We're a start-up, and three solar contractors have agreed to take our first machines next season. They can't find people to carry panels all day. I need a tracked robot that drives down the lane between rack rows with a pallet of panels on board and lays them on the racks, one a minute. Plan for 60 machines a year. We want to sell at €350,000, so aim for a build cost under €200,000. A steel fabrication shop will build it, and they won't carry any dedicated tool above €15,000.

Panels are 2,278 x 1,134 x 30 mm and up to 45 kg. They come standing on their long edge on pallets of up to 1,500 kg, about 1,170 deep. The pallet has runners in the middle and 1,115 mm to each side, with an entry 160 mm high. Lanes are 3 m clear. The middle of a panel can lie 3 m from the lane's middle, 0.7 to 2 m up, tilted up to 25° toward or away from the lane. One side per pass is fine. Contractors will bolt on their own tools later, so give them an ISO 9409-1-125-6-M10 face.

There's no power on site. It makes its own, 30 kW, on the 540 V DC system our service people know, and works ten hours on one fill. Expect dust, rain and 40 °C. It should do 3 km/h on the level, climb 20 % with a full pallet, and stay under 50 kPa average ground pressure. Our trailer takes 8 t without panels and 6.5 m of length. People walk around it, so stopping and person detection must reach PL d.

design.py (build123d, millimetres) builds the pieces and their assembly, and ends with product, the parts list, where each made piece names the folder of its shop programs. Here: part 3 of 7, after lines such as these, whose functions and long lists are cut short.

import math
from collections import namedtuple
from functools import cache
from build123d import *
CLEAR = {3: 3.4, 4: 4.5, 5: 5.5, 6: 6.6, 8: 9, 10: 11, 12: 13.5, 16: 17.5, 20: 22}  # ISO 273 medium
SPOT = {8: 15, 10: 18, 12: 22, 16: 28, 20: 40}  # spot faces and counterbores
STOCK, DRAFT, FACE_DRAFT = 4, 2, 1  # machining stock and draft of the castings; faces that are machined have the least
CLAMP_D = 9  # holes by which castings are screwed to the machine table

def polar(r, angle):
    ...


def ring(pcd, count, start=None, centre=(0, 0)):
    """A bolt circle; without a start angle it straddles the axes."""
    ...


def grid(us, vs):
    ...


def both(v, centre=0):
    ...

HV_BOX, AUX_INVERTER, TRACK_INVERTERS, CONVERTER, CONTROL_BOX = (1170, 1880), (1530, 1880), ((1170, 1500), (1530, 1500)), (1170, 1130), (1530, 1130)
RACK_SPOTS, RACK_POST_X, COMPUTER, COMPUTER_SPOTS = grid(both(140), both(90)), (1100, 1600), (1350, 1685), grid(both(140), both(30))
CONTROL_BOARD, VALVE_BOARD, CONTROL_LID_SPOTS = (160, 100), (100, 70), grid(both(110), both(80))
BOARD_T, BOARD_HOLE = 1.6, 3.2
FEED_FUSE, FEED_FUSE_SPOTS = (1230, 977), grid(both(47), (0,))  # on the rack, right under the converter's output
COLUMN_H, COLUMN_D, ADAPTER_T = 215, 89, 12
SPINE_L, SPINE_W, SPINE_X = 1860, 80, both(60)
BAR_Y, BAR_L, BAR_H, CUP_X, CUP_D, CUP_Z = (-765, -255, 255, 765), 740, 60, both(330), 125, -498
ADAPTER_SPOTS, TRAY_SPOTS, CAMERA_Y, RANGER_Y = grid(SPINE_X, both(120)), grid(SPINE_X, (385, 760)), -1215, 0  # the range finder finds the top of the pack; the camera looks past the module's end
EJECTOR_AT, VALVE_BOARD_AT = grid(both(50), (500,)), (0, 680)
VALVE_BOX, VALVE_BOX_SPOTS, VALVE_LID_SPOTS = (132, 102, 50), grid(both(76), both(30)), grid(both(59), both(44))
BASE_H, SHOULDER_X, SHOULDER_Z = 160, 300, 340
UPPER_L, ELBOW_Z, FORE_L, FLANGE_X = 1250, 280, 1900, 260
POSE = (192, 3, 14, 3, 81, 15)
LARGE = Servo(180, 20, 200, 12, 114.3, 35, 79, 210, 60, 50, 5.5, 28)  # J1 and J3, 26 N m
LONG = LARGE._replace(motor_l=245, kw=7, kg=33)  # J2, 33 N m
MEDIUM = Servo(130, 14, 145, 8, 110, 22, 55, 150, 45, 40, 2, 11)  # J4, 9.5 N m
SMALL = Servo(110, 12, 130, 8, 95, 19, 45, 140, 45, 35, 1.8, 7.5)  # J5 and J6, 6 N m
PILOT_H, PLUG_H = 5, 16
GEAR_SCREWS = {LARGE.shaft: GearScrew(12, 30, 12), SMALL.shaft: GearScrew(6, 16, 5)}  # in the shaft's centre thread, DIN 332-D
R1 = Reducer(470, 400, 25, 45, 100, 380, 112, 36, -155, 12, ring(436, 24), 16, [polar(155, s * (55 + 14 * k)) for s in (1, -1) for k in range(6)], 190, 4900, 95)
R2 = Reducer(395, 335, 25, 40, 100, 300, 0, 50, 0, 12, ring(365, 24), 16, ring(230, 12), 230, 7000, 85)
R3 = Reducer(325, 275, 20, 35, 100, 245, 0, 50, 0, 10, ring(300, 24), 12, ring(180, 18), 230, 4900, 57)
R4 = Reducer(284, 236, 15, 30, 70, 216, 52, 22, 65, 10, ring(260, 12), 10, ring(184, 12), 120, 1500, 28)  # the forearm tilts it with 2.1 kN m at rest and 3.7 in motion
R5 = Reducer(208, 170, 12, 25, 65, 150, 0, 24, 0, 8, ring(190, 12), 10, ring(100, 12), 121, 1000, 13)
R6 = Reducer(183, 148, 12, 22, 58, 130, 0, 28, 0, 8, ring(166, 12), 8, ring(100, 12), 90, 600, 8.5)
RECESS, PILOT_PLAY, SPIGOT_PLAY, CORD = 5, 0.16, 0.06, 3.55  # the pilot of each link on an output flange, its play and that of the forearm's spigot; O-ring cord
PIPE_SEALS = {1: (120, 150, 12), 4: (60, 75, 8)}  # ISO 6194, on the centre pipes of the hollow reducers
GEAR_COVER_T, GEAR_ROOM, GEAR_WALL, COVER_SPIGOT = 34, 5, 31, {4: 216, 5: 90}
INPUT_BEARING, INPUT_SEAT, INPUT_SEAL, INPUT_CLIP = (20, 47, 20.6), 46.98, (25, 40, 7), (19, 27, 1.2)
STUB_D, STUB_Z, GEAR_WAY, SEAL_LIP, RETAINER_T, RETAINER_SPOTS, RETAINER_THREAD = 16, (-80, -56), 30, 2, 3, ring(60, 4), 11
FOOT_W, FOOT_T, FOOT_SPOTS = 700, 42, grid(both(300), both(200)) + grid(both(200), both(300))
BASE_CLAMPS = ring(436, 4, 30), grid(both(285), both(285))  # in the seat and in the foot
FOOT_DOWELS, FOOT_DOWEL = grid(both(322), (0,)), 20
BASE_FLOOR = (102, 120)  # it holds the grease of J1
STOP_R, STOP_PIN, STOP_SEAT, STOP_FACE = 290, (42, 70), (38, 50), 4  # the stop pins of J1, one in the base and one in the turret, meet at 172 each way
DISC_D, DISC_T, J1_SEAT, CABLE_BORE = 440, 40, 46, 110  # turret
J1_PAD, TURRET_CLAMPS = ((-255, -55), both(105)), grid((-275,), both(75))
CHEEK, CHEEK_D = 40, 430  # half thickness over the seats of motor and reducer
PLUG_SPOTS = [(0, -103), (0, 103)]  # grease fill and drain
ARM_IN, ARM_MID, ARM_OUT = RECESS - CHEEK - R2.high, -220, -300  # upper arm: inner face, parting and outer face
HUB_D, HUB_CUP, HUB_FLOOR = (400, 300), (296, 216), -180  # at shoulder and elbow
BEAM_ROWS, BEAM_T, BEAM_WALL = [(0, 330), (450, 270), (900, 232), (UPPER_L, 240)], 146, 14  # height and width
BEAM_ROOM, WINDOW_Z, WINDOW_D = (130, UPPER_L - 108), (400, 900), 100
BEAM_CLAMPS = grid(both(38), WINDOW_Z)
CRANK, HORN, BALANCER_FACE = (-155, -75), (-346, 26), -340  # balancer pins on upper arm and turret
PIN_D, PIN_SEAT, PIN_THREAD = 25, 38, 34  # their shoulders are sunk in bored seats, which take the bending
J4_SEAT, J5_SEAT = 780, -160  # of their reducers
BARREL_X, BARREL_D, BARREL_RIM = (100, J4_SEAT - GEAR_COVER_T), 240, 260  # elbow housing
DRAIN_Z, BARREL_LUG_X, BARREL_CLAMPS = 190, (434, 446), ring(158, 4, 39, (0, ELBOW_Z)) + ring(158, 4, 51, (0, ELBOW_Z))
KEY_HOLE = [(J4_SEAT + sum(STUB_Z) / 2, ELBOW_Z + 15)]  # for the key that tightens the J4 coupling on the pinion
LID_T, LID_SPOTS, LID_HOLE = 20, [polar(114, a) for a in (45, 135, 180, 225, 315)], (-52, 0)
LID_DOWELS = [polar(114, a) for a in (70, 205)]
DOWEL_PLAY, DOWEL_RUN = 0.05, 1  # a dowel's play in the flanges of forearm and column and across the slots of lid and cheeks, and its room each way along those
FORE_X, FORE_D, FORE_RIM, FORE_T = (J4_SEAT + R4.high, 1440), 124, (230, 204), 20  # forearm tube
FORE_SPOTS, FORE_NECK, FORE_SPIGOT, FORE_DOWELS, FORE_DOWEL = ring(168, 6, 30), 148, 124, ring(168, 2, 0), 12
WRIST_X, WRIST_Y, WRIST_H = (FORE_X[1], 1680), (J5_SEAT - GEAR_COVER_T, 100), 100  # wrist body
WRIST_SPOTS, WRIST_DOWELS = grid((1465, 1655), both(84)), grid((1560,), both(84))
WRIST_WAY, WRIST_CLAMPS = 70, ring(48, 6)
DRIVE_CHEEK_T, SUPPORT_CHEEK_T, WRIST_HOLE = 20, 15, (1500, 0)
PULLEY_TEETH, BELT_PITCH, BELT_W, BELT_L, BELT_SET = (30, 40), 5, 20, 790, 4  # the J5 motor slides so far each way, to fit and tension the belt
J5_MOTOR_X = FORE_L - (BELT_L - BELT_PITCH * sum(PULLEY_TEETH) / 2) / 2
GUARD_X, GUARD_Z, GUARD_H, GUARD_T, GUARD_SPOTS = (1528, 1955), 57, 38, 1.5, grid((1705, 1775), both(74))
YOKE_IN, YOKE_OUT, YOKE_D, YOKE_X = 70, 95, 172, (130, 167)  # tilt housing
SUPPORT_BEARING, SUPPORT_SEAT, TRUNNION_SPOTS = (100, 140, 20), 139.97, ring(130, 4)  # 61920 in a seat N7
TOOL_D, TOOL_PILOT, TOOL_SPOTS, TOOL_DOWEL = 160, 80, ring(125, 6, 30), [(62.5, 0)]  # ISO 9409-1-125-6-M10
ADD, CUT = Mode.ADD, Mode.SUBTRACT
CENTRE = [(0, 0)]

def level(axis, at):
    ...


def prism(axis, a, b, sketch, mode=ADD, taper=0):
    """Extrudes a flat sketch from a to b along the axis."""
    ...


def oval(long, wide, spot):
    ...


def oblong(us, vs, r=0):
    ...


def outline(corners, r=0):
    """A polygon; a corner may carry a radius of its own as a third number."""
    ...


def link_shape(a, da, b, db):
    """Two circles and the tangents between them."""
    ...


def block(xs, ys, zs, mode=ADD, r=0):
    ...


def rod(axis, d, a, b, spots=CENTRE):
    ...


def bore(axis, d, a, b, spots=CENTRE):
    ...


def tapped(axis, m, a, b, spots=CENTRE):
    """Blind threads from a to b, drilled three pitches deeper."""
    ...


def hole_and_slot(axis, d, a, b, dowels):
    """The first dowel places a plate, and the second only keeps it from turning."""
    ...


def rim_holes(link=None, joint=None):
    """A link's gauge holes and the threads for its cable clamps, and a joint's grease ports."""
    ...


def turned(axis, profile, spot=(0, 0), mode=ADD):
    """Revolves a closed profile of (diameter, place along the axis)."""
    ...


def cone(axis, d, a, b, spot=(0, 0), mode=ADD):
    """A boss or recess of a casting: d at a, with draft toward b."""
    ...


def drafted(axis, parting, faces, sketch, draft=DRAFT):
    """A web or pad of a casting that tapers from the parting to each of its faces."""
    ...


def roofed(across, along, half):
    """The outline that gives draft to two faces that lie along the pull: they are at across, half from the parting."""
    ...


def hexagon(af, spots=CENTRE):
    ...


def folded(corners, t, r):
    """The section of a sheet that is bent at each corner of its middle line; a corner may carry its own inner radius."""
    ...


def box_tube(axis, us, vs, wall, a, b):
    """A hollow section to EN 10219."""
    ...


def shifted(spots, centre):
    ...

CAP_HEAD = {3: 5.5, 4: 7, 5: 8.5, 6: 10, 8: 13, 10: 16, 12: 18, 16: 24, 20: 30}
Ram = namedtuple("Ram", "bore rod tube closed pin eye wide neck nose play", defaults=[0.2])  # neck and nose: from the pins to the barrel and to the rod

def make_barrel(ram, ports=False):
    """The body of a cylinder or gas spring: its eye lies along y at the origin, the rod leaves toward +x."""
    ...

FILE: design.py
def rack_spots():
    return [spot for unit in (HV_BOX, AUX_INVERTER, *TRACK_INVERTERS, CONVERTER, CONTROL_BOX) for spot in shifted(RACK_SPOTS, unit)] + shifted(FEED_FUSE_SPOTS, FEED_FUSE)


def rack_flange():
    block(both(152), both(105), (0, 6), r=6)
    bore("Z", CLEAR[6], 0, 6, RACK_SPOTS)


def make_rack_unit(high, deep, fins):
    """A sealed box of power electronics, with a fan between its fins; z = 0 lies on the rack."""
    with BuildPart() as p:
        rack_flange()
        block(both(125), both(high / 2), (0, deep), r=10)
        for k in range(fins):
            block(both(4, -96 + 192 * k / (fins - 1)), both(high / 2), (deep - 25, deep), CUT)
        if fins:
            turned("Z", [(46, deep - 25), (120, deep - 25), (120, deep), (46, deep)], mode=CUT)
    return p.part


def board_spots(size):
    """At the corners, and between them on a long board."""
    return grid(both(size[0] / 2 - 5) + (0,) * (size[0] > 120), both(size[1] / 2 - 5))


def make_control_box():
    with BuildPart() as p:
        rack_flange()
        block(both(120), both(90), (0, 70), r=8)
        block(both(114), both(84), (6, 70), CUT, 4)
        rod("Z", 8, 6, 16, board_spots(CONTROL_BOARD))
        bore("Z", 3, 6, 16, board_spots(CONTROL_BOARD))
        rod("Z", 12, 6, 70, CONTROL_LID_SPOTS)
        bore("Z", 4, 56, 70, CONTROL_LID_SPOTS)
        prism("Y", *both(90), oblong(both(80), (24, 60), 10), CUT)  # cable entries, without their brushes
    return p.part


def make_control_lid():
    with BuildPart() as p:
        block(both(120), both(90), (70, 74), r=8)
        bore("Z", CLEAR[4], 70, 74, CONTROL_LID_SPOTS)
    return p.part


def board(size):
    with BuildPart() as p:
        block(both(size[0] / 2), both(size[1] / 2), (0, BOARD_T))
        bore("Z", BOARD_HOLE, 0, BOARD_T, board_spots(size))
    return p.part


def make_control_board():
    return board(CONTROL_BOARD)


def make_valve_board():
    return board(VALVE_BOARD)


# ---------------------------------------------------------------- Arm: servos and reducers
EYE_BEARING = (PIN_D, 35.5, 42, 20, 16)  # ISO 12240-1, GE 25: bore, sphere, outside, and the widths of inner and outer ring
# The balancer opens to 864, and J2 asks for 546 to 858, which sweeps 1.4 of its 4.4 l of nitrogen: it pulls 22 kN upright, 27 at 90 degrees and 32 at 140
BALANCER = Ram(85, 40, 100, 542, EYE_BEARING[2], 70, 18, 48, 36, 0)
GAS_PORT, BOTTLE_X, BOTTLE_AT, BOTTLE_D, BOTTLE_WALL = 437, (270, 490), (-35, 125), 150, 5  # its accumulator of 3 l
KEY_W, KEY_TOP = 0.28, 0.6  # of the shaft's diameter


def make_balancer_barrel():
    """Its accumulator sits on two saddles, and is open to the rod side of the piston through the front one."""
    bottle = lambda t: [(0, BOTTLE_X[0] + t), (BOTTLE_D - 2 * t, BOTTLE_X[0] + t, 45 - t), (BOTTLE_D - 2 * t, BOTTLE_X[1] - t, 45 - t), (0, BOTTLE_X[1] - t)]
    with BuildPart() as p:
        for x in (BOTTLE_X[0] + 55, GAS_PORT):
            block(both(15, x), (-35, 10), (25, 80))
        bore("X", BALANCER.tube - 2, *BOTTLE_X)
        add(make_barrel(BALANCER))
        turned("X", bottle(0), BOTTLE_AT)
        prism("X", BOTTLE_X[0] - 20, BOTTLE_X[0], hexagon(19, [BOTTLE_AT]))  # filling valve
        turned("X", bottle(BOTTLE_WALL), BOTTLE_AT, CUT)
        bore("Z", 6, 0, BOTTLE_AT[1], [(GAS_PORT, -15)])
    return p.part


@cache
def make_eye_ball():
    inside, sphere, _, wide, _ = EYE_BEARING
    with BuildPart() as p:
        Sphere(sphere / 2)
        block(both(sphere), both(sphere), both(wide / 2), Mode.INTERSECT)
        bore("Z", inside, *both(wide / 2))
    return p.part


@cache
def make_eye_race():
    _, sphere, outside, _, wide = EYE_BEARING
    with BuildPart() as p:
        rod("Z", outside, *both(wide / 2))
        Sphere(sphere / 2 + 0.03, mode=CUT)
    return p.part


def servo_spots(s, centre=(0, 0)):
    return ring(s.pcd, 4, centre=centre)


def keyed(d, play=0):
    """A shaft with its parallel key."""
    with BuildSketch() as s:
        Circle(d / 2 + play)
        add(oblong(both(KEY_W * d / 2 + play), (0, KEY_TOP * d + play)))
    return s.sketch


def servo_section(s):
    half, flat = s.frame / 2, s.pcd / math.sqrt(2) - s.frame / 2 - 1.4 * s.m
    return outline([(half, flat), (flat, half), (-flat, half), (-half, flat), (-half, -flat), (-flat, -half), (flat, -half), (half, -flat)], 6)


@cache
def make_servo_stator(s):
    """The flange face is z = 0, and the shaft points to +z."""
    with BuildPart() as p:
        block(both(s.frame / 2), both(s.frame / 2), (-s.plate, 0), r=8)
        prism("Z", -s.motor_l, -s.plate, servo_section(s))
        rod("Z", s.pilot - PILOT_PLAY, 0, PILOT_H)
        rod("Y", 28, 0, s.frame / 2 + PLUG_H - 4, [(0, 10 - s.motor_l + 0.05 * s.frame)])  # keyed socket for power, brake and encoder
        bore("Z", CLEAR[s.m], -s.plate, 0, servo_spots(s))
        bore("Z", s.shaft + 0.1, -s.motor_l, PILOT_H)
        bore("Z", 0.55 * s.frame + 1, 20 - s.motor_l, -30)
    return p.part


def centre_thread(s):
    """Axis, size, start and end of the thread in a motor's shaft."""
    m = GEAR_SCREWS[s.shaft].m
    return "Z", m, s.shaft_l, s.shaft_l - 2 * m - 4


@cache
def make_servo_rotor(s):
    with BuildPart() as p:
        rod("Z", s.shaft, -s.motor_l - s.brake_l - 20, s.shaft_l)
        rod("Z", 0.55 * s.frame, 20.2 - s.motor_l, -30.2)
        rod("Z", 0.7 * s.frame, -s.motor_l - 18, -s.motor_l - 10)  # brake disc
        prism("Z", 18, s.shaft_l, keyed(s.shaft))
        if s.shaft in GEAR_SCREWS:
            bore(*centre_thread(s))
    return p.part


@cache
def make_servo_brake(s):
    with BuildPart() as p:
        prism("Z", -s.motor_l - s.brake_l, -s.motor_l, servo_section(s))
        bore("Z", s.shaft + 1, -s.motor_l - s.brake_l, -s.motor_l)
        bore("Z", 0.7 * s.frame + 3, -s.motor_l - 18.3, -s.motor_l - 9.7)
    return p.part


@cache
def make_servo_encoder(s):
    front = -s.motor_l - s.brake_l
    with BuildPart() as p:
        turned("Z", [(s.shaft + 1, front), (0.75 * s.frame, front), (0.72 * s.frame, front - s.encoder_l, 6), (0, front - s.encoder_l), (0, front - 22), (s.shaft + 1, front - 22)])
    return p.part


def main_bearing(r, play):
    """The angular-contact pair that holds the output in the case, as one shoulder."""
    return [(r.out + play, r.high - 14), (r.out + play, r.flange - 4 + play), (r.out + 8 + play, r.flange - 4 + play), (r.out + 8 + play, 4 - play), (r.out + play, 4 - play), (r.out + play, -r.sunk)]


@cache
def make_reducer_case(n):
    r = REDUCERS[n]
    groove = [(r.pilot - PILOT_PLAY, -r.sunk / 2 - 2.4), (r.pilot - 5.6, -r.sunk / 2 - 2.4), (r.pilot - 5.6, 2.4 - r.sunk / 2), (r.pilot - PILOT_PLAY, 2.4 - r.sunk / 2)]
    with BuildPart() as p:
        turned("Z", [*main_bearing(r, 0.1), (r.pilot - 2, -r.sunk), (r.pilot - PILOT_PLAY, 1 - r.sunk), *groove, (r.pilot - PILOT_PLAY, 0), (r.od, 0), (r.od, r.flange), (r.pilot, r.flange),
                     (r.pilot, r.high - 9), (r.out + 12, r.high - 9), (r.out + 12, r.high - 14)])
        bore("Z", CLEAR[r.case_m], 0, r.flange, r.case_spots)
    return p.part


@cache
def make_reducer_seal(n):
    r = REDUCERS[n]
    with BuildPart() as p:
        turned("Z", [(r.out + 0.1, r.high - 14), (r.out + 12, r.high - 14), (r.out + 12, r.high - 9), (r.out + 0.1, r.high - 7)])
    return p.part


def cover_levels(n):
    """The floor of a gear cover's grease room, and its back."""
    floor = -REDUCERS[n].sunk - GEAR_ROOM
    return floor, floor - GEAR_WALL


def pipe_seal_level(n):
    return (BASE_FLOOR[1] - BASE_H if n == 1 else cover_levels(n)[0]) - PIPE_SEALS[n][2]

@cache
def make_reducer_output(n):
    r = REDUCERS[n]
    floor, spigot = 9 - r.sunk, r.out - (0.03 if n == 6 else PILOT_PLAY)  # the tool flange is turned to a closer fit
    with BuildPart() as p:
        turned("Z", [(r.hole, floor), (r.hole, r.high), (r.out - 1.2, r.high), (spigot, r.high - 1), (spigot, r.flange - 4), (r.out + 8, r.flange - 4), (r.out + 8, 4), (spigot, 4), (spigot, floor)])
        if r.hole:  # the centre pipe, which keeps the grease from the cables
            pipe, end = PIPE_SEALS[n][0], pipe_seal_level(n) - 4
            turned("Z", [(r.hole, floor), (pipe, floor), (pipe, end + 2), (pipe - 1.5, end), (r.hole + 2, end), (r.hole, end + 1)])
        else:  # the three spur gears on their eccentric shafts
            gear = (r.out - r.pinion) / 2 - 6
            rod("Z", gear, floor - 7, floor - 1, ring(r.pinion + gear + 2, 3))
            rod("Z", gear / 3, floor - 8, floor, ring(r.pinion + gear + 2, 3))
        bore("Z", r.pinion + 1, *((10, r.high) if n == 1 else (floor, 0.6 * r.high)), [(r.offset, 0)] if n != 4 else CENTRE)
        if n == 1:  # room for the input gear's sleeve
            bore("Z", 52, r.high - 42, r.high, [(r.offset, 0)])
        if n == 4:  # the pinion stands still while the output turns round it
            turned("Z", [(2 * r.offset - r.pinion - 1, floor), (2 * r.offset + r.pinion + 1, floor), (2 * r.offset + r.pinion + 1, 12), (2 * r.offset - r.pinion - 1, 12)], mode=CUT)
        bore("Z", r.out_m, r.high - 2 * r.out_m, r.high, r.out_spots)
    return p.part


@cache
def make_input_gear(n):
    """Drawn on the motor's shaft, on which its keyed sleeve is a push fit; those of J4 and J5 have a shaft of their own, with seal land, bearing seat and keyed stub."""
    r, s = REDUCERS[n], SERVOS[n]
    with BuildPart() as p:
        if n in (4, 5):
            (floor, back), (seat_d, _, width), (groove, _, clip), land = cover_levels(n), INPUT_BEARING, INPUT_CLIP, INPUT_SEAL[0]
            turned("Z", [(0, 11), (r.pinion, 11), (r.pinion, floor + 1), (land, floor), (land, back + width + 1), (land - 1, back + width), (seat_d + 0.01, back + width), (seat_d + 0.01, back), (groove, back),
                         (groove, back - clip - 0.1), (seat_d, back - clip - 0.1), (seat_d, back - 3.5), (seat_d - 1, back - 4), (STUB_D, back - 4), (STUB_D, STUB_Z[0] + 0.5), (STUB_D - 1, STUB_Z[0]), (0, STUB_Z[0])])
            block(both(KEY_W * STUB_D / 2), (0, KEY_TOP * STUB_D), (STUB_Z[0] + 1, STUB_Z[1]))
        else:
            sleeve, tip, screw = max(r.pinion, round(1.4 * s.shaft)), s.shaft_l + {1: 36, 6: 12}.get(n, 25), GEAR_SCREWS[s.shaft]
            rod("Z", sleeve, 18, s.shaft_l + 6)
            rod("Z", r.pinion, s.shaft_l, tip)
            prism("Z", 18, s.shaft_l, keyed(s.shaft), CUT)
            bore("Z", CLEAR[screw.m], s.shaft_l, tip)
            bore("Z", CAP_HEAD[screw.m] + 2, s.shaft_l + screw.web, tip)
    return p.part


REDUCERS = dict(enumerate((R1, R2, R3, R4, R5, R6), 1))
SERVOS = dict(enumerate((LARGE, LONG, LARGE, MEDIUM, SMALL, SMALL), 1))


def gear_cover(n):
    r, (floor, back), spigot = REDUCERS[n], cover_levels(n), COVER_SPIGOT[n] - PILOT_PLAY
    gear, shoulder = (r.offset, 0), back + INPUT_BEARING[2]
    with BuildPart() as p:
        turned("Z", [(0, floor), (r.pilot, floor), (r.pilot, -1), (r.pilot + 2, 0), (r.od - 1, 0), (r.od, -0.5), (r.od, -GEAR_COVER_T), (spigot, -GEAR_COVER_T), (spigot, back + 1), (spigot - 2, back), (0, back)])
        turned("Z", [(0, floor), (GEAR_WAY, floor), (GEAR_WAY, floor - SEAL_LIP), (INPUT_SEAL[1], floor - SEAL_LIP), (INPUT_SEAL[1], shoulder), (INPUT_SEAT, shoulder), (INPUT_SEAT, back + 0.5), (INPUT_SEAT + 1, back), (0, back)], gear, CUT)
        if r.hole:
            pipe, seal, width = PIPE_SEALS[n]
            turned("Z", [(0, floor), (seal + 1, floor), (seal, floor - 0.5), (seal, floor - width), (pipe + 2, floor - width), (pipe + 2, back + 1), (pipe + 4, back), (0, back)], mode=CUT)
        bore("Z", CLEAR[r.case_m], -GEAR_COVER_T, 0, r.case_spots)
        tapped("Z", 5, back, back + RETAINER_THREAD, shifted(RETAINER_SPOTS, gear))
        rim_holes(joint=n)
    return p.part


def make_j4_gear_cover():
    return gear_cover(4)


def make_j5_gear_cover():
    return gear_cover(5)


@cache
def make_bearing_retainer():
    with BuildPart() as p:
        rod("Z", 73, 0, RETAINER_T)
        bore("Z", INPUT_BEARING[1] - 6, 0, RETAINER_T)
        bore("Z", CLEAR[5], 0, RETAINER_T, RETAINER_SPOTS)
    return p.part


COVER_SEAT = R4._replace(pilot=COVER_SPIGOT[4], sunk=1 - cover_levels(4)[1] - GEAR_COVER_T)  # what the elbow housing sees of J4


# ---------------------------------------------------------------- Arm: links
def reducer_seat(axis, r, at, sign, centre=(0, 0)):
    """Pilot with its lead-in, and the threads for a reducer's case."""
    turned(axis, [(0, at), (r.pilot + 2, at), (r.pilot, at + sign), (r.pilot, at + sign * r.sunk), (0, at + sign * r.sunk)], centre, CUT)
    tapped(axis, r.case_m, at, at + sign * 2 * r.case_m, shifted(r.case_spots, centre))


@cache
def base_core(print_l=0):
    top = BASE_H + STOCK
    with BuildPart() as p:
        turned("Z", [(0, -STOCK), (550, -STOCK), (544, 40, 30), (476, BASE_FLOOR[0], 20), (130, BASE_FLOOR[0]), (128, BASE_FLOOR[1]), (376, BASE_FLOOR[1], 5), (380, top), (0, top)])
        if print_l:
            cone("Z", 550, -STOCK, -STOCK - print_l)
            cone("Z", 380, top, top + print_l)
    return p.part


@cache
def base_casting():
    """Without its core."""
    with BuildPart() as p:
        prism("Z", -STOCK, FOOT_T + 3, oblong(both(FOOT_W / 2), both(FOOT_W / 2), 120), taper=DRAFT)
        turned("Z", [(0, 0), (620, 0), (618, FOOT_T + 3), (590, FOOT_T + 5, 12), (512, 115, 30), (500, BASE_H + STOCK), (0, BASE_H + STOCK)])
        cone("Z", 90, 0, BASE_H + STOCK, (0, STOP_R))
    return p.part


def make_arm_base():
    with BuildPart() as p:
        add(base_casting())
        add(base_core(), mode=CUT)
        block(both(FOOT_W), both(FOOT_W), (-STOCK, 0), CUT)
        block(both(FOOT_W), both(FOOT_W), (BASE_H, BASE_H + STOCK), CUT)
        reducer_seat("Z", R1, BASE_H, -1)
        bore("Z", PIPE_SEALS[1][1], BASE_H + pipe_seal_level(1), BASE_FLOOR[1])
        bore("Z", STOP_SEAT[0], BASE_H - STOP_SEAT[1], BASE_H, [(0, STOP_R)])
        rim_holes("base", 1)
        bore("Z", SPOT[20], FOOT_T, FOOT_T + 5, FOOT_SPOTS)
        bore("Z", CLEAR[20], 0, FOOT_T, FOOT_SPOTS)
        bore("Z", FOOT_DOWEL, 0, FOOT_T + 5, FOOT_DOWELS)
        bore("Z", CLAMP_D, 0, BASE_H, BASE_CLAMPS[0] + BASE_CLAMPS[1])
    return p.part


def make_stop_pin():
    """Its spigot is pressed in as far as the shoulder at z = 0."""
    (d, length), spigot, end = STOP_PIN, STOP_SEAT[0] + 0.08, 2 - STOP_SEAT[1]
    with BuildPart() as p:
        turned("Z", [(0, end), (spigot - 2, end), (spigot, end + 2), (spigot, 0), (d, 0), (d, length - 2), (d - 4, length), (0, length)])
    return p.part


def cheek_bosses(r, centre, d):
    """A reducer's seat on the right of a cheek, and its motor's pad on the left."""
    cone("Y", d, 0, -CHEEK - STOCK, centre)
    cone("Y", 262, 0, CHEEK + STOCK, centre)
    cone("Y", r.pilot - 10, -CHEEK - STOCK, r.sunk + 3 - CHEEK, centre, CUT)


def cheek_machining(r, centre, d):
    bore("Y", d, -CHEEK - STOCK, -CHEEK, [centre])
    bore("Y", 262, CHEEK, CHEEK + STOCK, [centre])
    reducer_seat("Y", r, -CHEEK, 1, centre)
    bore("Y", LARGE.pilot, CHEEK, CHEEK - PILOT_H - 1, [centre])
    bore("Y", 70, CHEEK, -CHEEK, [centre])
    tapped("Y", LARGE.m, CHEEK, CHEEK - 24, servo_spots(LARGE, centre))
    bore("Y", 10, CHEEK, 28, shifted(PLUG_SPOTS, centre))
    bore("Y", 8.5, CHEEK, -CHEEK, shifted(PLUG_SPOTS, centre))


def balancer_seat(spot):
    bore("Y", 90, BALANCER_FACE - STOCK, BALANCER_FACE, [spot])
    bore("Y", PIN_D, BALANCER_FACE, BALANCER_FACE + PIN_SEAT, [spot])
    tapped("Y", 20, BALANCER_FACE, BALANCER_FACE + PIN_SEAT + PIN_THREAD, [spot])


@cache
def turret_casting():
    shoulder, foot = (SHOULDER_X, SHOULDER_Z), (142, 90)
    with BuildPart() as p:
        rod("Z", DISC_D, -30, 80)
        prism("X", *both(DISC_D), roofed((-RECESS - 1.5, DISC_T + 1.5), "u", DISC_D / 2), Mode.INTERSECT)
        drafted("Y", 0, both(24), link_shape((foot[0], 72), 130, shoulder, CHEEK_D - 10))
        for side in both(100):  # the cheek stands on a tube
            turned("Y", [(0, 0), (146, 0), (126, side), (0, side)], foot)
        for side in both(100):
            turned("Y", [(0, 0), (82, 0), (89, side), (0, side)], foot, CUT)
        cheek_bosses(R2, shoulder, CHEEK_D)
        drafted("Y", 0, both(98), oblong((-310, -62), (11, J1_SEAT + STOCK), 10), FACE_DRAFT)
        root = level("Y", 0) * oval(200, 61, (-335, HORN[1]))
        loft([root, level("Y", BALANCER_FACE - STOCK) * oval(70, 48, HORN)])
        loft([root, level("Y", 70) * oval(110, 36, (-310, HORN[1]))])
    return p.part


def make_turret():
    motor = [(R1.offset, 0)]
    with BuildPart() as p:
        add(turret_casting())
        bore("Z", DISC_D + 2, -30, -RECESS)
        bore("Z", R1.out, -RECESS, 0)
        block(*J1_PAD, (J1_SEAT, J1_SEAT + 20), CUT, 10)
        bore("Z", CABLE_BORE, 0, J1_SEAT)
        bore("Z", LARGE.pilot, J1_SEAT, J1_SEAT - PILOT_H - 1, motor)
        bore("Z", 60, 0, J1_SEAT, motor)
        tapped("Z", LARGE.m, J1_SEAT, J1_SEAT - 24, servo_spots(LARGE, motor[0]))
        bore("Z", SPOT[16], DISC_T, DISC_T + 12, R1.out_spots)
        bore("Z", CLEAR[16], 0, DISC_T, R1.out_spots)
        bore("Z", CLAMP_D, -RECESS, J1_SEAT + 12, TURRET_CLAMPS)
        cheek_machining(R2, (SHOULDER_X, SHOULDER_Z), CHEEK_D)
        balancer_seat(HORN)
        bore("Z", STOP_PIN[0] + 2, -10, STOP_FACE, [(-STOP_R, 0)])
        bore("Z", STOP_SEAT[0], -10, J1_SEAT + 20, [(-STOP_R, 0)])
        rim_holes("turret")
    return p.part


def beam_section(width, inset=0):
    w, t = width / 2 - inset, BEAM_T / 2 - inset
    top = w - t * math.tan(math.radians(2 * DRAFT))
    return outline([(w, ARM_MID, 0), (top, ARM_MID + t), (-top, ARM_MID + t), (-w, ARM_MID, 0), (-top, ARM_MID - t), (top, ARM_MID - t)], 36 - inset)


def beam_width(z):
    (z0, w0), (z1, w1) = next(pair for pair in zip(BEAM_ROWS, BEAM_ROWS[1:]) if z <= pair[1][0])
    return w0 + (w1 - w0) * (z - z0) / (z1 - z0)


@cache
def upper_arm_core(print_l=0):
    """The hollow of the beam, and the two windows through which the cables pass."""
    with BuildPart() as p:
        loft([level("Z", z) * beam_section(beam_width(z), BEAM_WALL) for z in (BEAM_ROOM[0], BEAM_ROWS[1][0], BEAM_ROWS[2][0], BEAM_ROOM[1])], ruled=True)
        for z, cup in zip((0, UPPER_L), HUB_CUP):
            bore("Y", cup + 56, ARM_OUT, ARM_IN, [(0, z)])
        for z in WINDOW_Z:
            cone("Y", WINDOW_D + 4, ARM_MID + 40, ARM_IN + print_l, (0, z))
    return p.part


@cache
def hub_core(k, print_l=0):
    """The cup in which the output screws of a reducer lie."""
    with BuildPart() as p:
        cone("Y", HUB_CUP[k], ARM_OUT, HUB_FLOOR - 2, (0, k * UPPER_L))
        if print_l:
            cone("Y", HUB_CUP[k] - 20, ARM_OUT, ARM_OUT - print_l, (0, k * UPPER_L))
    return p.part


@cache
def upper_arm_casting():
    """Without its core."""
    with BuildPart() as p:
        loft([level("Z", z) * beam_section(w) for z, w in BEAM_ROWS], ruled=True)
        for z, hub in zip((0, UPPER_L), HUB_D):
            cone("Y", hub, ARM_MID, ARM_IN + STOCK, (0, z))
            cone("Y", hub, ARM_MID, ARM_OUT, (0, z))
        cone("Y", 64, ARM_MID, BALANCER_FACE - STOCK, CRANK)
    return p.part


def make_upper_arm():
    with BuildPart() as p:
        add(upper_arm_casting())
        add([upper_arm_core(), hub_core(0), hub_core(1)], mode=CUT)
        for z, hub, r in zip((0, UPPER_L), HUB_D, (R2, R3)):
            spots = [(u, z + v) for u, v in r.out_spots]
            bore("Y", hub, ARM_IN, ARM_IN + STOCK, [(0, z)])
            bore("Y", r.out, ARM_IN, ARM_IN - RECESS, [(0, z)])
            bore("Y", SPOT[r.out_m], HUB_FLOOR - 4, HUB_FLOOR, spots)
            bore("Y", CLEAR[r.out_m], HUB_FLOOR, ARM_IN, spots)
        bore("Y", CLAMP_D, ARM_OUT, ARM_MID, BEAM_CLAMPS)
        balancer_seat(CRANK)
        rim_holes("upper arm")
    return p.part


@cache
def elbow_core(print_l=20):
    back, front = BARREL_X
    with BuildPart() as p:
        turned("X", [(0, back - print_l), (190, back - print_l), (190, back + 35), (BARREL_D - 24, back + 70), (BARREL_D - 24, front - 85), (COVER_SPIGOT[4] - 8, front - 60), (COVER_SPIGOT[4] - 8, front + print_l), (0, front + print_l)], (0, ELBOW_Z))
        bore("X", 54, *BARREL_LUG_X, ring(190, 4, centre=(0, ELBOW_Z)))
    return p.part


@cache
def elbow_casting():
    """Without its core."""
    back, front = BARREL_X
    with BuildPart() as p:
        turned("X", [(0, back - 15), (BARREL_RIM, back - 15), (BARREL_RIM, back + 35), (BARREL_D, back + 65), (BARREL_D, front - 90), (R4.od, front - 44), (R4.od, front + 15), (0, front + 15)], (0, ELBOW_Z))
        prism("Z", 0, 2 * ELBOW_Z, roofed((back - 2, front + 2), "v", R4.od / 2 + 1), Mode.INTERSECT)
        prism("Z", 0, DRAIN_Z, oblong((0, back + 10), both(BARREL_RIM / 2)) - roofed((back + 4, front), "v", BARREL_RIM / 2), CUT)  # a drain under the lid
        drafted("Y", 0, both(20), outline([(0, 0), (95, -110), (500, ELBOW_Z - 100), (back + 25, ELBOW_Z - 100), (back + 25, 135), (50, 135)]))
        cheek_bosses(R3, (0, 0), R3.od + 15)
        cone("Y", R3.od + 15, 0, 24)
    return p.part


def make_elbow_housing():
    back, front = BARREL_X
    axis = (0, ELBOW_Z)
    with BuildPart() as p:
        add(elbow_casting())
        add(elbow_core(), mode=CUT)
        cheek_machining(R3, (0, 0), R3.od + 15)
        block((back - 15, back), both(BARREL_RIM), (DRAIN_Z, 2 * ELBOW_Z), CUT)
        bore("X", R4.od + 2, front, front + 15, [axis])
        reducer_seat("X", COVER_SEAT, front, -1, axis)
        bore("X", CLAMP_D, *BARREL_LUG_X, BARREL_CLAMPS)
        bore("Y", 10, R4.offset, R4.od / 2, KEY_HOLE)
        tapped("X", 10, back, back + 20, [(y, ELBOW_Z + z) for y, z in LID_SPOTS])
        bore("X", 10, back, back + 16, shifted(LID_DOWELS, axis))
        rim_holes("elbow")
    return p.part


def make_motor_lid():
    """Closes the elbow housing, carries the J4 motor and lets the cables in."""
    motor = (R4.offset, 0)
    with BuildPart() as p:
        prism("Z", 0, LID_T, link_shape((0, 0), BARREL_RIM, motor, 172))
        block(both(BARREL_RIM), (-BARREL_RIM, -100), (0, LID_T), CUT)  # it passes over the cheek
        bore("Z", MEDIUM.pilot, 0, LID_T, [motor])
        bore("Z", MEDIUM.m, 0, LID_T, servo_spots(MEDIUM, motor))
        bore("Z", CLEAR[10], 0, LID_T, LID_SPOTS)
        hole_and_slot("Z", 10, 0, LID_T, LID_DOWELS)
        bore("Z", 64, 0, LID_T, [LID_HOLE])
    return p.part


SHAFT_X = (BARREL_X[0] - LID_T + MEDIUM.shaft_l + 2, J4_SEAT + STUB_Z[0] - 2)  # the J4 drive shaft, borne at both ends: it whirls at 8000 rpm and runs at 2600


def make_drive_shaft():
    length = SHAFT_X[1] - SHAFT_X[0]
    with BuildPart() as p:
        turned("Z", [(0, 0), (MEDIUM.shaft - 2, 0), (MEDIUM.shaft, 1), (MEDIUM.shaft, length - 1), (MEDIUM.shaft - 2, length), (0, length)])
    return p.part


@cache
def make_coupling(d, grip):
    """A flexible coupling with clamp hubs; toward -z it takes that length of a keyed shaft."""
    with BuildPart() as p:
        rod("Z", 42, -grip, 40)
        bore("Z", MEDIUM.shaft, 0, 40)
        prism("Z", -grip, 0, keyed(d), CUT)
        block(both(1), (-25, 0), (-grip, 40), CUT)
    return p.part


@cache
def forearm_core(print_l=20):
    with BuildPart() as p:
        rod("X", FORE_D - 24, FORE_X[0] - print_l, FORE_X[1] + print_l)
    return p.part


@cache
def forearm_casting():
    """Without its core."""
    back, front = FORE_X
    with BuildPart() as p:
        turned("X", [(0, back - 20), (FORE_RIM[0], back - 20), (FORE_RIM[0], back + FORE_T + 1), (FORE_D + 14, back + FORE_T + 4, 6), (FORE_D, back + 130),
                     (FORE_D, front - 130), (FORE_D + 14, front - FORE_T - 4, 6), (FORE_RIM[1], front - FORE_T - 1), (FORE_RIM[1], front + 20), (0, front + 20)])
        prism("Z", *both(FORE_RIM[0]), roofed((back - RECESS - 2, front + RECESS + 2), "v", FORE_RIM[0] / 2), Mode.INTERSECT)
    return p.part


def make_forearm_tube():
    back, front = FORE_X
    with BuildPart() as p:
        add(forearm_casting())
        add(forearm_core(), mode=CUT)
        bore("X", FORE_RIM[0] + 2, back - 20, back - RECESS)
        bore("X", R4.out, back - RECESS, back)
        spigot, end = FORE_SPIGOT - SPIGOT_PLAY, front + RECESS
        turned("X", [(0, end), (spigot - 1.2, end), (spigot, end - 0.6), (spigot, front), (FORE_RIM[0], front), (FORE_RIM[0], front + 20), (0, front + 20)], mode=CUT)
        bore("X", FORE_DOWEL + DOWEL_PLAY, front - FORE_T, front, FORE_DOWELS)
        rim_holes("forearm")
        for face, way, spots in ((back, 1, R4.out_spots), (front, -1, FORE_SPOTS)):
            bore("X", CLEAR[10], face, face + way * FORE_T, spots)
            turned("X", [(d, face + way * (FORE_T + deep)) for d, deep in ((FORE_NECK, 0), (FORE_RIM[0] + 2, 0), (FORE_RIM[0] + 2, 10), (FORE_NECK, 10))], mode=CUT)
    return p.part


@cache
def wrist_casting():
    back, front = WRIST_X
    with BuildPart() as p:
        drafted("Y", 0, (WRIST_Y[0] - 3, WRIST_Y[1] + 3), oblong((back - 5.5, front + 3), both(WRIST_H + 3), 18), FACE_DRAFT)
        for side in (WRIST_Y[0] - 3, WRIST_Y[1] + 3):  # the motor's room, which opens toward both cheeks
            prism("Y", 0, side, oblong((back + 24, front - 22), both(64), 12), CUT, -DRAFT)
    return p.part


def make_wrist_body():
    with BuildPart() as p:
        add(wrist_casting())
        block((WRIST_X[0] - 12, WRIST_X[0]), both(220), both(120), CUT)
        for face, sign in zip(WRIST_Y, (1, -1)):
            block((1400, 1700), (face, face - 4 * sign), both(120), CUT)
            tapped("Y", 12, face, face + 28 * sign, WRIST_SPOTS)
            bore("Y", 10, face, face + 16 * sign, WRIST_DOWELS)
        bore("X", WRIST_WAY, WRIST_X[0], WRIST_X[0] + 30)
        turned("X", [(d, WRIST_X[0] + deep) for d, deep in ((0, 0), (FORE_SPIGOT + 1, 0), (FORE_SPIGOT, 0.5), (FORE_SPIGOT, RECESS + 1), (0, RECESS + 1))], mode=CUT)
        bore("X", FORE_DOWEL, WRIST_X[0], WRIST_X[0] + 15, FORE_DOWELS)
        bore("X", CLAMP_D, WRIST_X[1] - 30, WRIST_X[1] + 4, WRIST_CLAMPS)
        tapped("X", 10, WRIST_X[0], WRIST_X[0] + 18, [s for s in FORE_SPOTS if abs(s[1]) > 64])
        bore("X", 10, WRIST_X[0], WRIST_X[0] + 30, [s for s in FORE_SPOTS if abs(s[1]) < 64])
    return p.part


def cheek_plate(d, ys):
    """A side of the wrist's fork, bolted and dowelled to the wrist body."""
    back, front = WRIST_X
    prism("Y", *ys, outline([(back, -WRIST_H, 15), (front, -WRIST_H), (FORE_L, -d / 2), (FORE_L, d / 2), (front, WRIST_H), (back, WRIST_H, 15)]))
    rod("Y", d, *ys, [(FORE_L, 0)])
    bore("Y", CLEAR[12], *ys, WRIST_SPOTS)
    hole_and_slot("Y", 10, *ys, WRIST_DOWELS)


J5_MOTOR_SPOTS = servo_spots(SMALL, (J5_MOTOR_X, 0))
MOTOR_SLOTS = [(both(CLEAR[8] / 2 + BELT_SET, x), both(CLEAR[8] / 2, z)) for x, z in J5_MOTOR_SPOTS]


def make_drive_cheek():
    ys = (WRIST_Y[0] - DRIVE_CHEEK_T, WRIST_Y[0])
    with BuildPart() as p:
        cheek_plate(R5.od + 12, ys)
        bore("Y", COVER_SPIGOT[5], *ys, [(FORE_L, 0)])
        rim_holes("cheek")
        bore("Y", R5.case_m, *ys, [(FORE_L + u, v) for u, v in R5.case_spots])
        bore("Y", SMALL.pilot + 2 * BELT_SET, *ys, [(J5_MOTOR_X, 0)])
        for xs, zs in MOTOR_SLOTS:
            prism("Y", *ys, oblong(xs, zs, 4), CUT)
        bore("Y", 6, *ys, GUARD_SPOTS)
    return p.part


def make_support_cheek():
    ys = (WRIST_Y[1], WRIST_Y[1] + SUPPORT_CHEEK_T)
    with BuildPart() as p:
        cheek_plate(YOKE_D, ys)
        bore("Y", SUPPORT_BEARING[0] + 8, *ys, [(FORE_L, 0)])
        bore("Y", 8, *ys, [(FORE_L + u, v) for u, v in TRUNNION_SPOTS])
        bore("Y", 70, *ys, [WRIST_HOLE])
    return p.part


def make_trunnion():
    """Hollow, for the J6 cable; its flange lies on z = 0."""
    d, _, width = SUPPORT_BEARING
    step = YOKE_OUT - WRIST_Y[1] - SUPPORT_CHEEK_T
    with BuildPart() as p:
        turned("Z", [(60, 10), (149, 10), (150, 9.5), (150, 0), (d + 7.9, 0), (d + 7.9, step), (d, step), (d, step - width + 1), (d - 2, step - width), (60, step - width)])
        bore("Z", CLEAR[8], 0, 10, TRUNNION_SPOTS)
    return p.part


PULLEY_BORES, SET_SCREW = (SMALL.shaft, STUB_D), (0, BELT_W / 2 + 2)  # a pulley's set screw bears on its key


def pulley_d(teeth):
    return teeth * BELT_PITCH / math.pi - 1.14  # HTD 5M


@cache
def make_pulley(teeth, shaft):
    with BuildPart() as p:
        d = pulley_d(teeth)
        turned("Z", [(0, 0), (d + 8, 0), (d + 8, 1.5), (d, 1.5), (d, BELT_W + 2.5), (d + 8, BELT_W + 2.5), (d + 8, BELT_W + 4), (0, BELT_W + 4)])
        prism("Z", 0, BELT_W + 4, keyed(shaft), CUT)
        bore("Y", 5, 0, d / 2, [SET_SCREW])
    return p.part


def make_wrist_belt():
    small, large = (pulley_d(t) for t in PULLEY_TEETH)
    near = WRIST_Y[0] - DRIVE_CHEEK_T - 4
    with BuildPart() as p:
        for grow, mode in ((4, ADD), (0, CUT)):
            prism("Y", near, near - BELT_W, link_shape((J5_MOTOR_X, 0), small + grow, (FORE_L, 0), large + grow), mode)
    return p.part


def make_belt_guard():
    """A tray that is closed at both ends, with a foot on each side."""
    t, foot = GUARD_T, WRIST_Y[0] - DRIVE_CHEEK_T - GUARD_T / 2
    top, rim, (back, front) = foot - GUARD_H, foot - 5, GUARD_X
    with BuildPart() as p:
        prism("X", back + 5, front - 5, folded([(rim, -GUARD_Z), (top, -GUARD_Z), (top, GUARD_Z), (rim, GUARD_Z)], t, 2))
        prism("Z", *both(GUARD_Z - 5), folded([(back, rim), (back, top), (front, top), (front, rim)], t, 2))
        for side in (1, -1):
            prism("X", 1685, 1795, folded([(top + 10, side * GUARD_Z), (foot, side * GUARD_Z), (foot, side * (GUARD_Z + 27))], t, 2))
        bore("Y", CLEAR[6], foot - t, foot + t, GUARD_SPOTS)
    return p.part


@cache
def yoke_casting():
    """The tilt housing; it is drawn along z."""
    back, front = YOKE_X
    with BuildPart() as p:
        rod("X", R6.od + 5, back - 12, front + 12)
        prism("Y", *both(R6.od), roofed((back - 2, front + 2), "v", R6.od / 2 + 3), Mode.INTERSECT)
        for lo, hi in ((-YOKE_OUT - RECESS - 2, -YOKE_IN + 1), (YOKE_IN, YOKE_OUT + 2)):
            with BuildPart(mode=Mode.PRIVATE) as side:
                prism("Y", lo - 5, hi + 5, link_shape((0, 0), YOKE_D, (back - 22, 0), 110))
                prism("X", -YOKE_D, front, roofed((lo, hi), "v", YOKE_D / 2 + 1), Mode.INTERSECT)
            add(side.part)
    return p.part


def make_tilt_housing():
    back, front = YOKE_X
    _, outside, width = SUPPORT_BEARING
    with BuildPart() as p:
        add(yoke_casting())
        block((front, front + 12), both(120), both(120), CUT)
        block(both(200), (-YOKE_OUT - RECESS, -120), both(120), CUT)
        block(both(200), (YOKE_OUT, 120), both(120), CUT)
        bore("Y", R5.out, -YOKE_OUT - RECESS, -YOKE_OUT)
        bore("Y", SUPPORT_SEAT, YOKE_OUT - width, YOKE_OUT)
        bore("Y", outside - 10, 50, YOKE_OUT)
        bore("Y", SPOT[10], -YOKE_IN, -50, R5.out_spots)
        bore("Y", CLEAR[10], -YOKE_OUT, -YOKE_IN, R5.out_spots)
        reducer_seat("X", R6, front, -1)
        prism("X", back - 10, back, oblong(both(55.5), both(110)), CUT)
        bore("X", SMALL.pilot, back, front)
        bore("X", SMALL.m, back, front, servo_spots(SMALL))
        rim_holes("wrist", 6)
    return p.part


TOOL_T, TOOL_CLAMPS = FLANGE_X - YOKE_X[1] - R6.high, ring(56, 3)


def make_tool_flange():
    """Its face is z = 0."""
    back = -TOOL_T - RECESS
    with BuildPart() as p:
        turned("Z", [(0, -TOOL_T), (R6.out, -TOOL_T), (R6.out, back + 0.5), (R6.out + 1, back), (TOOL_D - 2, back), (TOOL_D, back + 1), (TOOL_D, -1), (TOOL_D - 2, 0), (TOOL_PILOT + 1, 0), (TOOL_PILOT, -0.5), (TOOL_PILOT, -8), (0, -8)])
        bore("Z", 30, back, 0)
        bore("Z", 6.6, back, 0, TOOL_CLAMPS)  # for clamping
        bore("Z", SPOT[8], -15, 0, R6.out_spots)
        bore("Z", CLEAR[8], back, 0, R6.out_spots)
        tapped("Z", 10, 0, -20, TOOL_SPOTS)
        bore("Z", 10, -12, 0, TOOL_DOWEL)
        rim_holes("tool")
    return p.part


# ---------------------------------------------------------------- Jacket
# Each row is a section across the cloth: its inner and outer edge (x, z) in the arm's plane, y from and to, how full it is, and the depth of its gathers and of its long folds.
CLOTH_T, AROUND = 3, 40  # quilted cloth, and the creases round it
Row = namedtuple("Row", "ax az bx bz y0 y1 full gather fold")


def collar(centre, d, angle):
    """A row where a strap closes the cloth round a link."""
    u, v = polar(d / 2 + CLOTH_T, angle)
    return (centre[0] + u, centre[1] + v, centre[0] - u, centre[1] - v, *both(d / 2 + CLOTH_T), 2, 0, 0)


def moved_row(row, x, z, pitch):
    """A row of the next link, as this link sees it."""
    a, b = ((Pos(x, 0, z) * Rot(0, pitch, 0) * Pos(u, 0, v)).position for u, v in (row[:2], row[2:4]))
    return (a.X, a.Z, b.X, b.Z, *row[4:])


def seen_from_next(row, x, z, pitch):
    a, b = (((Pos(x, 0, z) * Rot(0, pitch, 0)).inverse() * Pos(u, 0, v)).position for u, v in (row[:2], row[2:4]))
    return (a.X, a.Z, b.X, b.Z, *row[4:])


WAIST_Z, SKIRT_Z, BAND_W, BAND_T = 500, 3, 14, 3  # where the cloth is strapped to upper arm and turret
HOOD_X, CUFF_X, BOOT_X = J4_SEAT - 8, FORE_X[0] + 6, YOKE_X[1] + R6.flange / 2
SLEEVE_ROWS = [(205, WAIST_Z, -520, WAIST_Z, -490, 70, 2.4, 0, 0), (195, 570, -520, 565, -480, 70, 2.4, 26, 10), (215, 660, -515, 640, -480, 70, 2.4, 32, 12), (250, 750, -505, 710, -485, 80, 2.4, 28, 12), (255, 830, -505, 780, -485, 95, 2.4, 14, 10)]
SKIRT_ROWS = [*(collar((0, z), DISC_D + 2 * BAND_T - 2 * CLOTH_T, 0) for z in both(-5, SKIRT_Z)), (335, -20, -335, -20, -335, 335, 2, 0, 0), (420, -120, -420, -130, -430, 410, 2.3, 0, 10), (520, -110, -490, -110, -540, 470, 2.6, 0, 22), (550, 110, -490, 90, -575, 500, 2.9, 0, 34),
              (560, 360, -420, 290, -570, 500, 2.9, 4, 38), (545, 530, -320, 420, -545, 480, 2.7, 6, 34), (515, 660, -250, 520, -520, 410, 2.4, 8, 18), (515, 750, -215, 660, -495, 190, 2.4, 20, 8),
              moved_row(SLEEVE_ROWS[0], SHOULDER_X, SHOULDER_Z, POSE[1])]
HOOD_ROWS = [*(seen_from_next(row, 0, UPPER_L, POSE[2]) for row in SLEEVE_ROWS), (335, -270, -490, -330, -480, 220, 2.5, 6, 34), (330, -190, -480, -20, -450, 390, 2.6, 0, 52), (335, -140, -400, 225, -420, 430, 2.6, 0, 52),
             (350, -110, -150, 400, -390, 400, 2.7, 0, 44), (370, -95, 110, 510, -330, 300, 2.5, 0, 26), (410, -75, 290, 640, -290, 310, 2.4, 0, 16), (550, -30, 530, 640, -270, 290, 2.3, 0, 14), (670, 35, 700, 610, -225, 235, 2.2, 0, 8),
             collar((HOOD_X, ELBOW_Z), R4.od + 2 * BAND_T, -90)]
CUFF_ROWS = [collar((CUFF_X, 0), FORE_RIM[0] + 2 * BAND_T, -90), (900, -125, 900, 140, -135, 135, 2, 0, 10), (1060, -100, 1060, 165, -130, 130, 2, 12, 16), (1130, -88, 1130, 115, -98, 98, 2, 6, 10), (1290, -96, 1290, 130, -112, 112, 2.1, 12, 12),
             (1390, -124, 1390, 150, -235, 150, 3.1, 5, 6), (1480, -128, 1480, 155, -272, 195, 3.9, 2, 5), (1660, -130, 1660, 170, -274, 195, 3.8, 0, 0)]
BOOT_ROWS = [CUFF_ROWS[-1], (1700, -134, 1840, 195, -276, 197, 3.8, 5, 6), (1735, -140, 2040, 150, -279, 197, 3.8, 7, 6), (1752, -154, 2100, 25, -280, 195, 3.3, 8, 7), (1772, -172, 2085, -100, -215, 188, 2.6, 5, 5),
             moved_row((BOOT_X, -124, BOOT_X, 124, -130, 178, 2.3, 0, 0), FORE_L, 0, POSE[4])]


def between(rows, t):
    """The row at t, counted in rows, on a Catmull-Rom curve through them."""
    k = min(int(t), len(rows) - 2)
    s, four = t - k, [rows[min(max(k + i, 0), len(rows) - 1)] for i in (-1, 0, 1, 2)]
    return Row(*(b + s * (c - a + s * (2 * a - 5 * b + 4 * c - d + s * (3 * (b - c) + d - a))) / 2 for a, b, c, d in zip(*four)))


def cloth_point(rows, t, angle, gathers, folds):
    """A point of the cloth, with gathers that run round it and folds that slant along it."""
    r, s = between(rows, t), t / (len(rows) - 1)
    a, b = Vector(r.ax, (r.y0 + r.y1) / 2, r.az), Vector(r.bx, (r.y0 + r.y1) / 2, r.bz)
    reach = (abs(math.cos(angle)) ** r.full + abs(math.sin(angle)) ** r.full) ** (-1 / r.full)
    out = ((a - b) * math.cos(angle) + Vector(0, r.y1 - r.y0, 0) * math.sin(angle)) * (reach / 2)
    depth = r.gather * math.sin(2 * math.pi * gathers * s + 2.2 * math.sin(2 * angle + 5 * s) + 1.3 * math.sin(3 * angle + 1))
    depth += r.fold * math.sin(folds * angle + 2.4 * math.sin(2 * angle + 4 * s) + 5 * s) * (0.7 + 0.3 * math.sin(3 * angle - 7 * s))
    return (a + b) / 2 + out + out.normalized() * depth

def cloth(rows, steps, gathers, folds, cuff=None):
    """A creased tube of cloth, in so many steps from each row to the next. cuff: which end is closed by a flat gusset, and the openings in it."""
    ts = [k + j / n for k, n in enumerate(steps) for j in range(n)] + [len(steps)]
    count = len(ts)
    outer = [[cloth_point(rows, t, 2 * math.pi * j / AROUND, gathers, folds) for j in range(AROUND)] for t in ts]
    inner = []
    for k, row in enumerate(outer):
        before, after = outer[max(k - 1, 0)], outer[min(k + 1, count - 1)]
        across = [(row[(j + 1) % AROUND] - row[j]).normalized() + (row[j] - row[j - 1]).normalized() for j in range(AROUND)]
        flat = across[0].cross(across[AROUND // 4])
        flat *= math.copysign(1, flat.dot(after[0] - before[0]))
        along = [flat if k in (0, count - 1) else (q - m).normalized() + (m - p).normalized() for p, m, q in zip(before, row, after)]
        inner.append([p + way.cross(u).normalized() * CLOTH_T for p, way, u in zip(row, along, across)])
    faces = [Face(Wire.make_polygon(outer[k]), [Wire.make_polygon(inner[k])]) for k in (0, -1)]
    for k in range(count - 1):
        for j in range(AROUND):
            corners = [(k, j - 1), (k, j), (k + 1, j), (k + 1, j - 1)]
            a, b, c, d = (outer[u][v] for u, v in corners)
            halves = ((0, 1, 2), (0, 2, 3)) if (a - c).length < (b - d).length else ((0, 1, 3), (1, 2, 3))
            faces += [Face(Wire.make_polygon([skin[corners[i][0]][corners[i][1]] for i in half])) for skin in (outer, inner) for half in halves]
    tube = Solid(Shell(faces))
    if tube.volume < 0:
        tube.wrapped.Reverse()
    if cuff is None:
        return tube
    end, openings = cuff
    middle = Face(Wire.make_polygon([(p + q) / 2 for p, q in zip(outer[end], inner[end])]))
    way = (outer[1 if end == 0 else -2][0] - outer[end][0]).dot(middle.normal_at())
    return tube + (Solid.extrude(middle, middle.normal_at() * math.copysign(CLOTH_T, way)) - openings)


def waist_opening(frame):
    with BuildPart() as p:
        prism("Z", *both(BAND_W, WAIST_Z), beam_section(beam_width(WAIST_Z - BAND_W / 2), -BAND_T))
    return frame * p.part


def make_jacket_skirt():
    opening = waist_opening(Pos(SHOULDER_X, 0, SHOULDER_Z) * Rot(0, POSE[1], 0))
    with BuildPart() as p:
        add(cloth(SKIRT_ROWS, (1, 1, 2, 2, 2, 3, 3, 3, 3, 3), 5, 7, (-1, opening)))
        bore("Z", STOP_PIN[0] + 2, -40, 10, [(-STOP_R, 0)])
    return p.part


def make_jacket_hood():
    opening = waist_opening((Pos(0, 0, UPPER_L) * Rot(0, POSE[2], 0)).inverse())
    with BuildPart() as p:
        add(cloth(HOOD_ROWS, (3, 4, 4, 3, 3, 3, 2, 2, 2, 2, 2, 2, 2), 13, 7, (0, opening)))
    return p.part


def make_jacket_forearm():
    with BuildPart() as p:
        add(cloth(CUFF_ROWS, (1, 3, 3, 4, 3, 2, 3), 6, 10))
    return p.part


def make_jacket_boot():
    with BuildPart() as openings:
        with Locations(Pos(FORE_L, 0, 0) * Rot(0, POSE[4], 0) * Pos(BOOT_X, 0, 0) * Rot(0, 90, 0)):
            Cylinder(R6.od / 2 + BAND_T, 20)
            with Locations((0, 130)):
                Cylinder(26, 20)
    with BuildPart() as p:
        add(cloth(BOOT_ROWS, (2, 3, 3, 3, 2), 3, 8, (-1, openings.part)))
    return p.part


def make_waist_strap():
    width = beam_width(WAIST_Z - BAND_W / 2)
    with BuildPart() as p:
        prism("Z", *both(BAND_W / 2, WAIST_Z), beam_section(width, -BAND_T))
        loft([level("Z", z) * beam_section(beam_width(z)) for z in both(BAND_W / 2, WAIST_Z)], mode=CUT)
    return p.part


def make_strap(d):
    with BuildPart() as p:
        rod("Z", d + 2 * BAND_T, *both(BAND_W / 2))
        bore("Z", d, *both(BAND_W / 2))
    return p.part


# ---------------------------------------------------------------- Gripper
SPINE_Z = -COLUMN_H - SPINE_W / 2
BAR_TOP = -COLUMN_H - SPINE_W
TRAY_T, BAR_T, SLOT_LIP, SLOT_DEEP, NUT_NOSE = 6, 3, 4.5, 12.5, 1.5


def make_column_flange():
    """Drawn in the tool flange's frame: its spigot enters the pilot."""
    with BuildPart() as p:
        turned("Z", [(50, -6), (TOOL_PILOT - 2, -6), (TOOL_PILOT - 0.04, -5), (TOOL_PILOT - 0.04, 0), (TOOL_D - 1, 0), (TOOL_D, 0.5), (TOOL_D, ADAPTER_T), (50, ADAPTER_T)])
        bore("Z", CLEAR[10], 0, ADAPTER_T, TOOL_SPOTS)
        bore("Z", 10 + DOWEL_PLAY, 0, ADAPTER_T, TOOL_DOWEL)
    return p.part


def make_column():
    with BuildPart() as p:
        rod("Z", COLUMN_D, ADAPTER_T - COLUMN_H, -ADAPTER_T)
        bore("Z", COLUMN_D - 10, ADAPTER_T - COLUMN_H, -ADAPTER_T)
    return p.part


def make_adapter_plate():
    zs = (-COLUMN_H, ADAPTER_T - COLUMN_H)
    with BuildPart() as p:
        block(both(100), both(145), zs, r=20)
        bore("Z", 50, *zs)
        bore("Z", 18, *zs, [(v, u) for u, v in TOOL_SPOTS])  # for the driver
        bore("Z", CLEAR[8], *zs, ADAPTER_SPOTS)
    return p.part


def spine_section():
    """80 x 80, with a slot 10 in each face."""
    half = SPINE_W / 2
    slot = outline([(half + 1, 5.1), (half - SLOT_LIP, 5.1), (half - SLOT_LIP, 10), (half - SLOT_DEEP, 10), (half - SLOT_DEEP, -10), (half - SLOT_LIP, -10), (half - SLOT_LIP, -5.1), (half + 1, -5.1)])
    with BuildSketch() as s:
        RectangleRounded(SPINE_W, SPINE_W, 4)
        RegularPolygon(24, 8, major_radius=False, rotation=0, mode=CUT)
        with PolarLocations(0, 4):
            add(slot, mode=CUT)
            add(outline([(half - 3.5, 13.5), (half - 3.5, half - 3.5), (13.5, half - 3.5), (13.5, 25.5), (25.5, 13.5)], 1), mode=CUT)
    return s.sketch


@cache
def make_spine():
    with BuildPart() as p:
        prism("Y", *both(SPINE_L / 2), spine_section())
    return p.part


@cache
def make_slot_nut():
    """z = 0 is the face of the profile, and the slot runs along y."""
    with BuildPart() as p:
        block(both(9.5), both(11), (-SLOT_DEEP + 0.5, -SLOT_LIP))
        block(both(4.9), both(11), (-SLOT_LIP, -NUT_NOSE))
        bore("Z", 8, -SLOT_DEEP, 0)
    return p.part


@cache
def make_cross_bar():
    with BuildPart() as p:
        box_tube("X", both(20), (BAR_TOP - BAR_H, BAR_TOP), BAR_T, *both(BAR_L / 2))
        bore("Z", CLEAR[8], BAR_TOP - BAR_T, BAR_TOP, grid(SPINE_X, (0,)))
        bore("Z", SPOT[8], BAR_TOP - BAR_H, BAR_TOP - BAR_T, grid(SPINE_X, (0,)))  # the screw heads pass, and clamp the upper wall alone
        bore("Z", CLEAR[16], BAR_TOP - BAR_H, BAR_TOP, grid(CUP_X, (0,)))
    return p.part


@cache
def make_cup_stem():
    """Threaded guide, hollow stem and spring."""
    under, cup = BAR_TOP - BAR_H, CUP_Z + 34
    coils = [(d, under - 16 - 9 * k - dz) for k in range(9) for d, dz in ((12, 0), (19, 1.5), (19, 3.5), (12, 5))]
    with BuildPart() as p:
        turned("Z", [(6, BAR_TOP + 48), (14, BAR_TOP + 48), (14, BAR_TOP + 22), (16, BAR_TOP + 22), (16, under), (26, under), (26, under - 10), (12, under - 10), *coils, (12, cup + 12), (26, cup + 12), (26, cup), (6, cup)])
    return p.part


@cache
def make_suction_cup():
    with BuildPart() as p:
        turned("Z", [(6, CUP_Z + 34), (40, CUP_Z + 34), (44, CUP_Z + 22), (95, CUP_Z + 16), (CUP_D, CUP_Z + 2), (CUP_D, CUP_Z), (CUP_D - 10, CUP_Z), (88, CUP_Z + 10), (6, CUP_Z + 12)])
    return p.part


EJECTOR_SPOTS = grid((0,), both(62))
TRAY_THREADS = [spot for at in EJECTOR_AT for spot in shifted(EJECTOR_SPOTS, at)] + shifted(VALVE_BOX_SPOTS, VALVE_BOARD_AT)
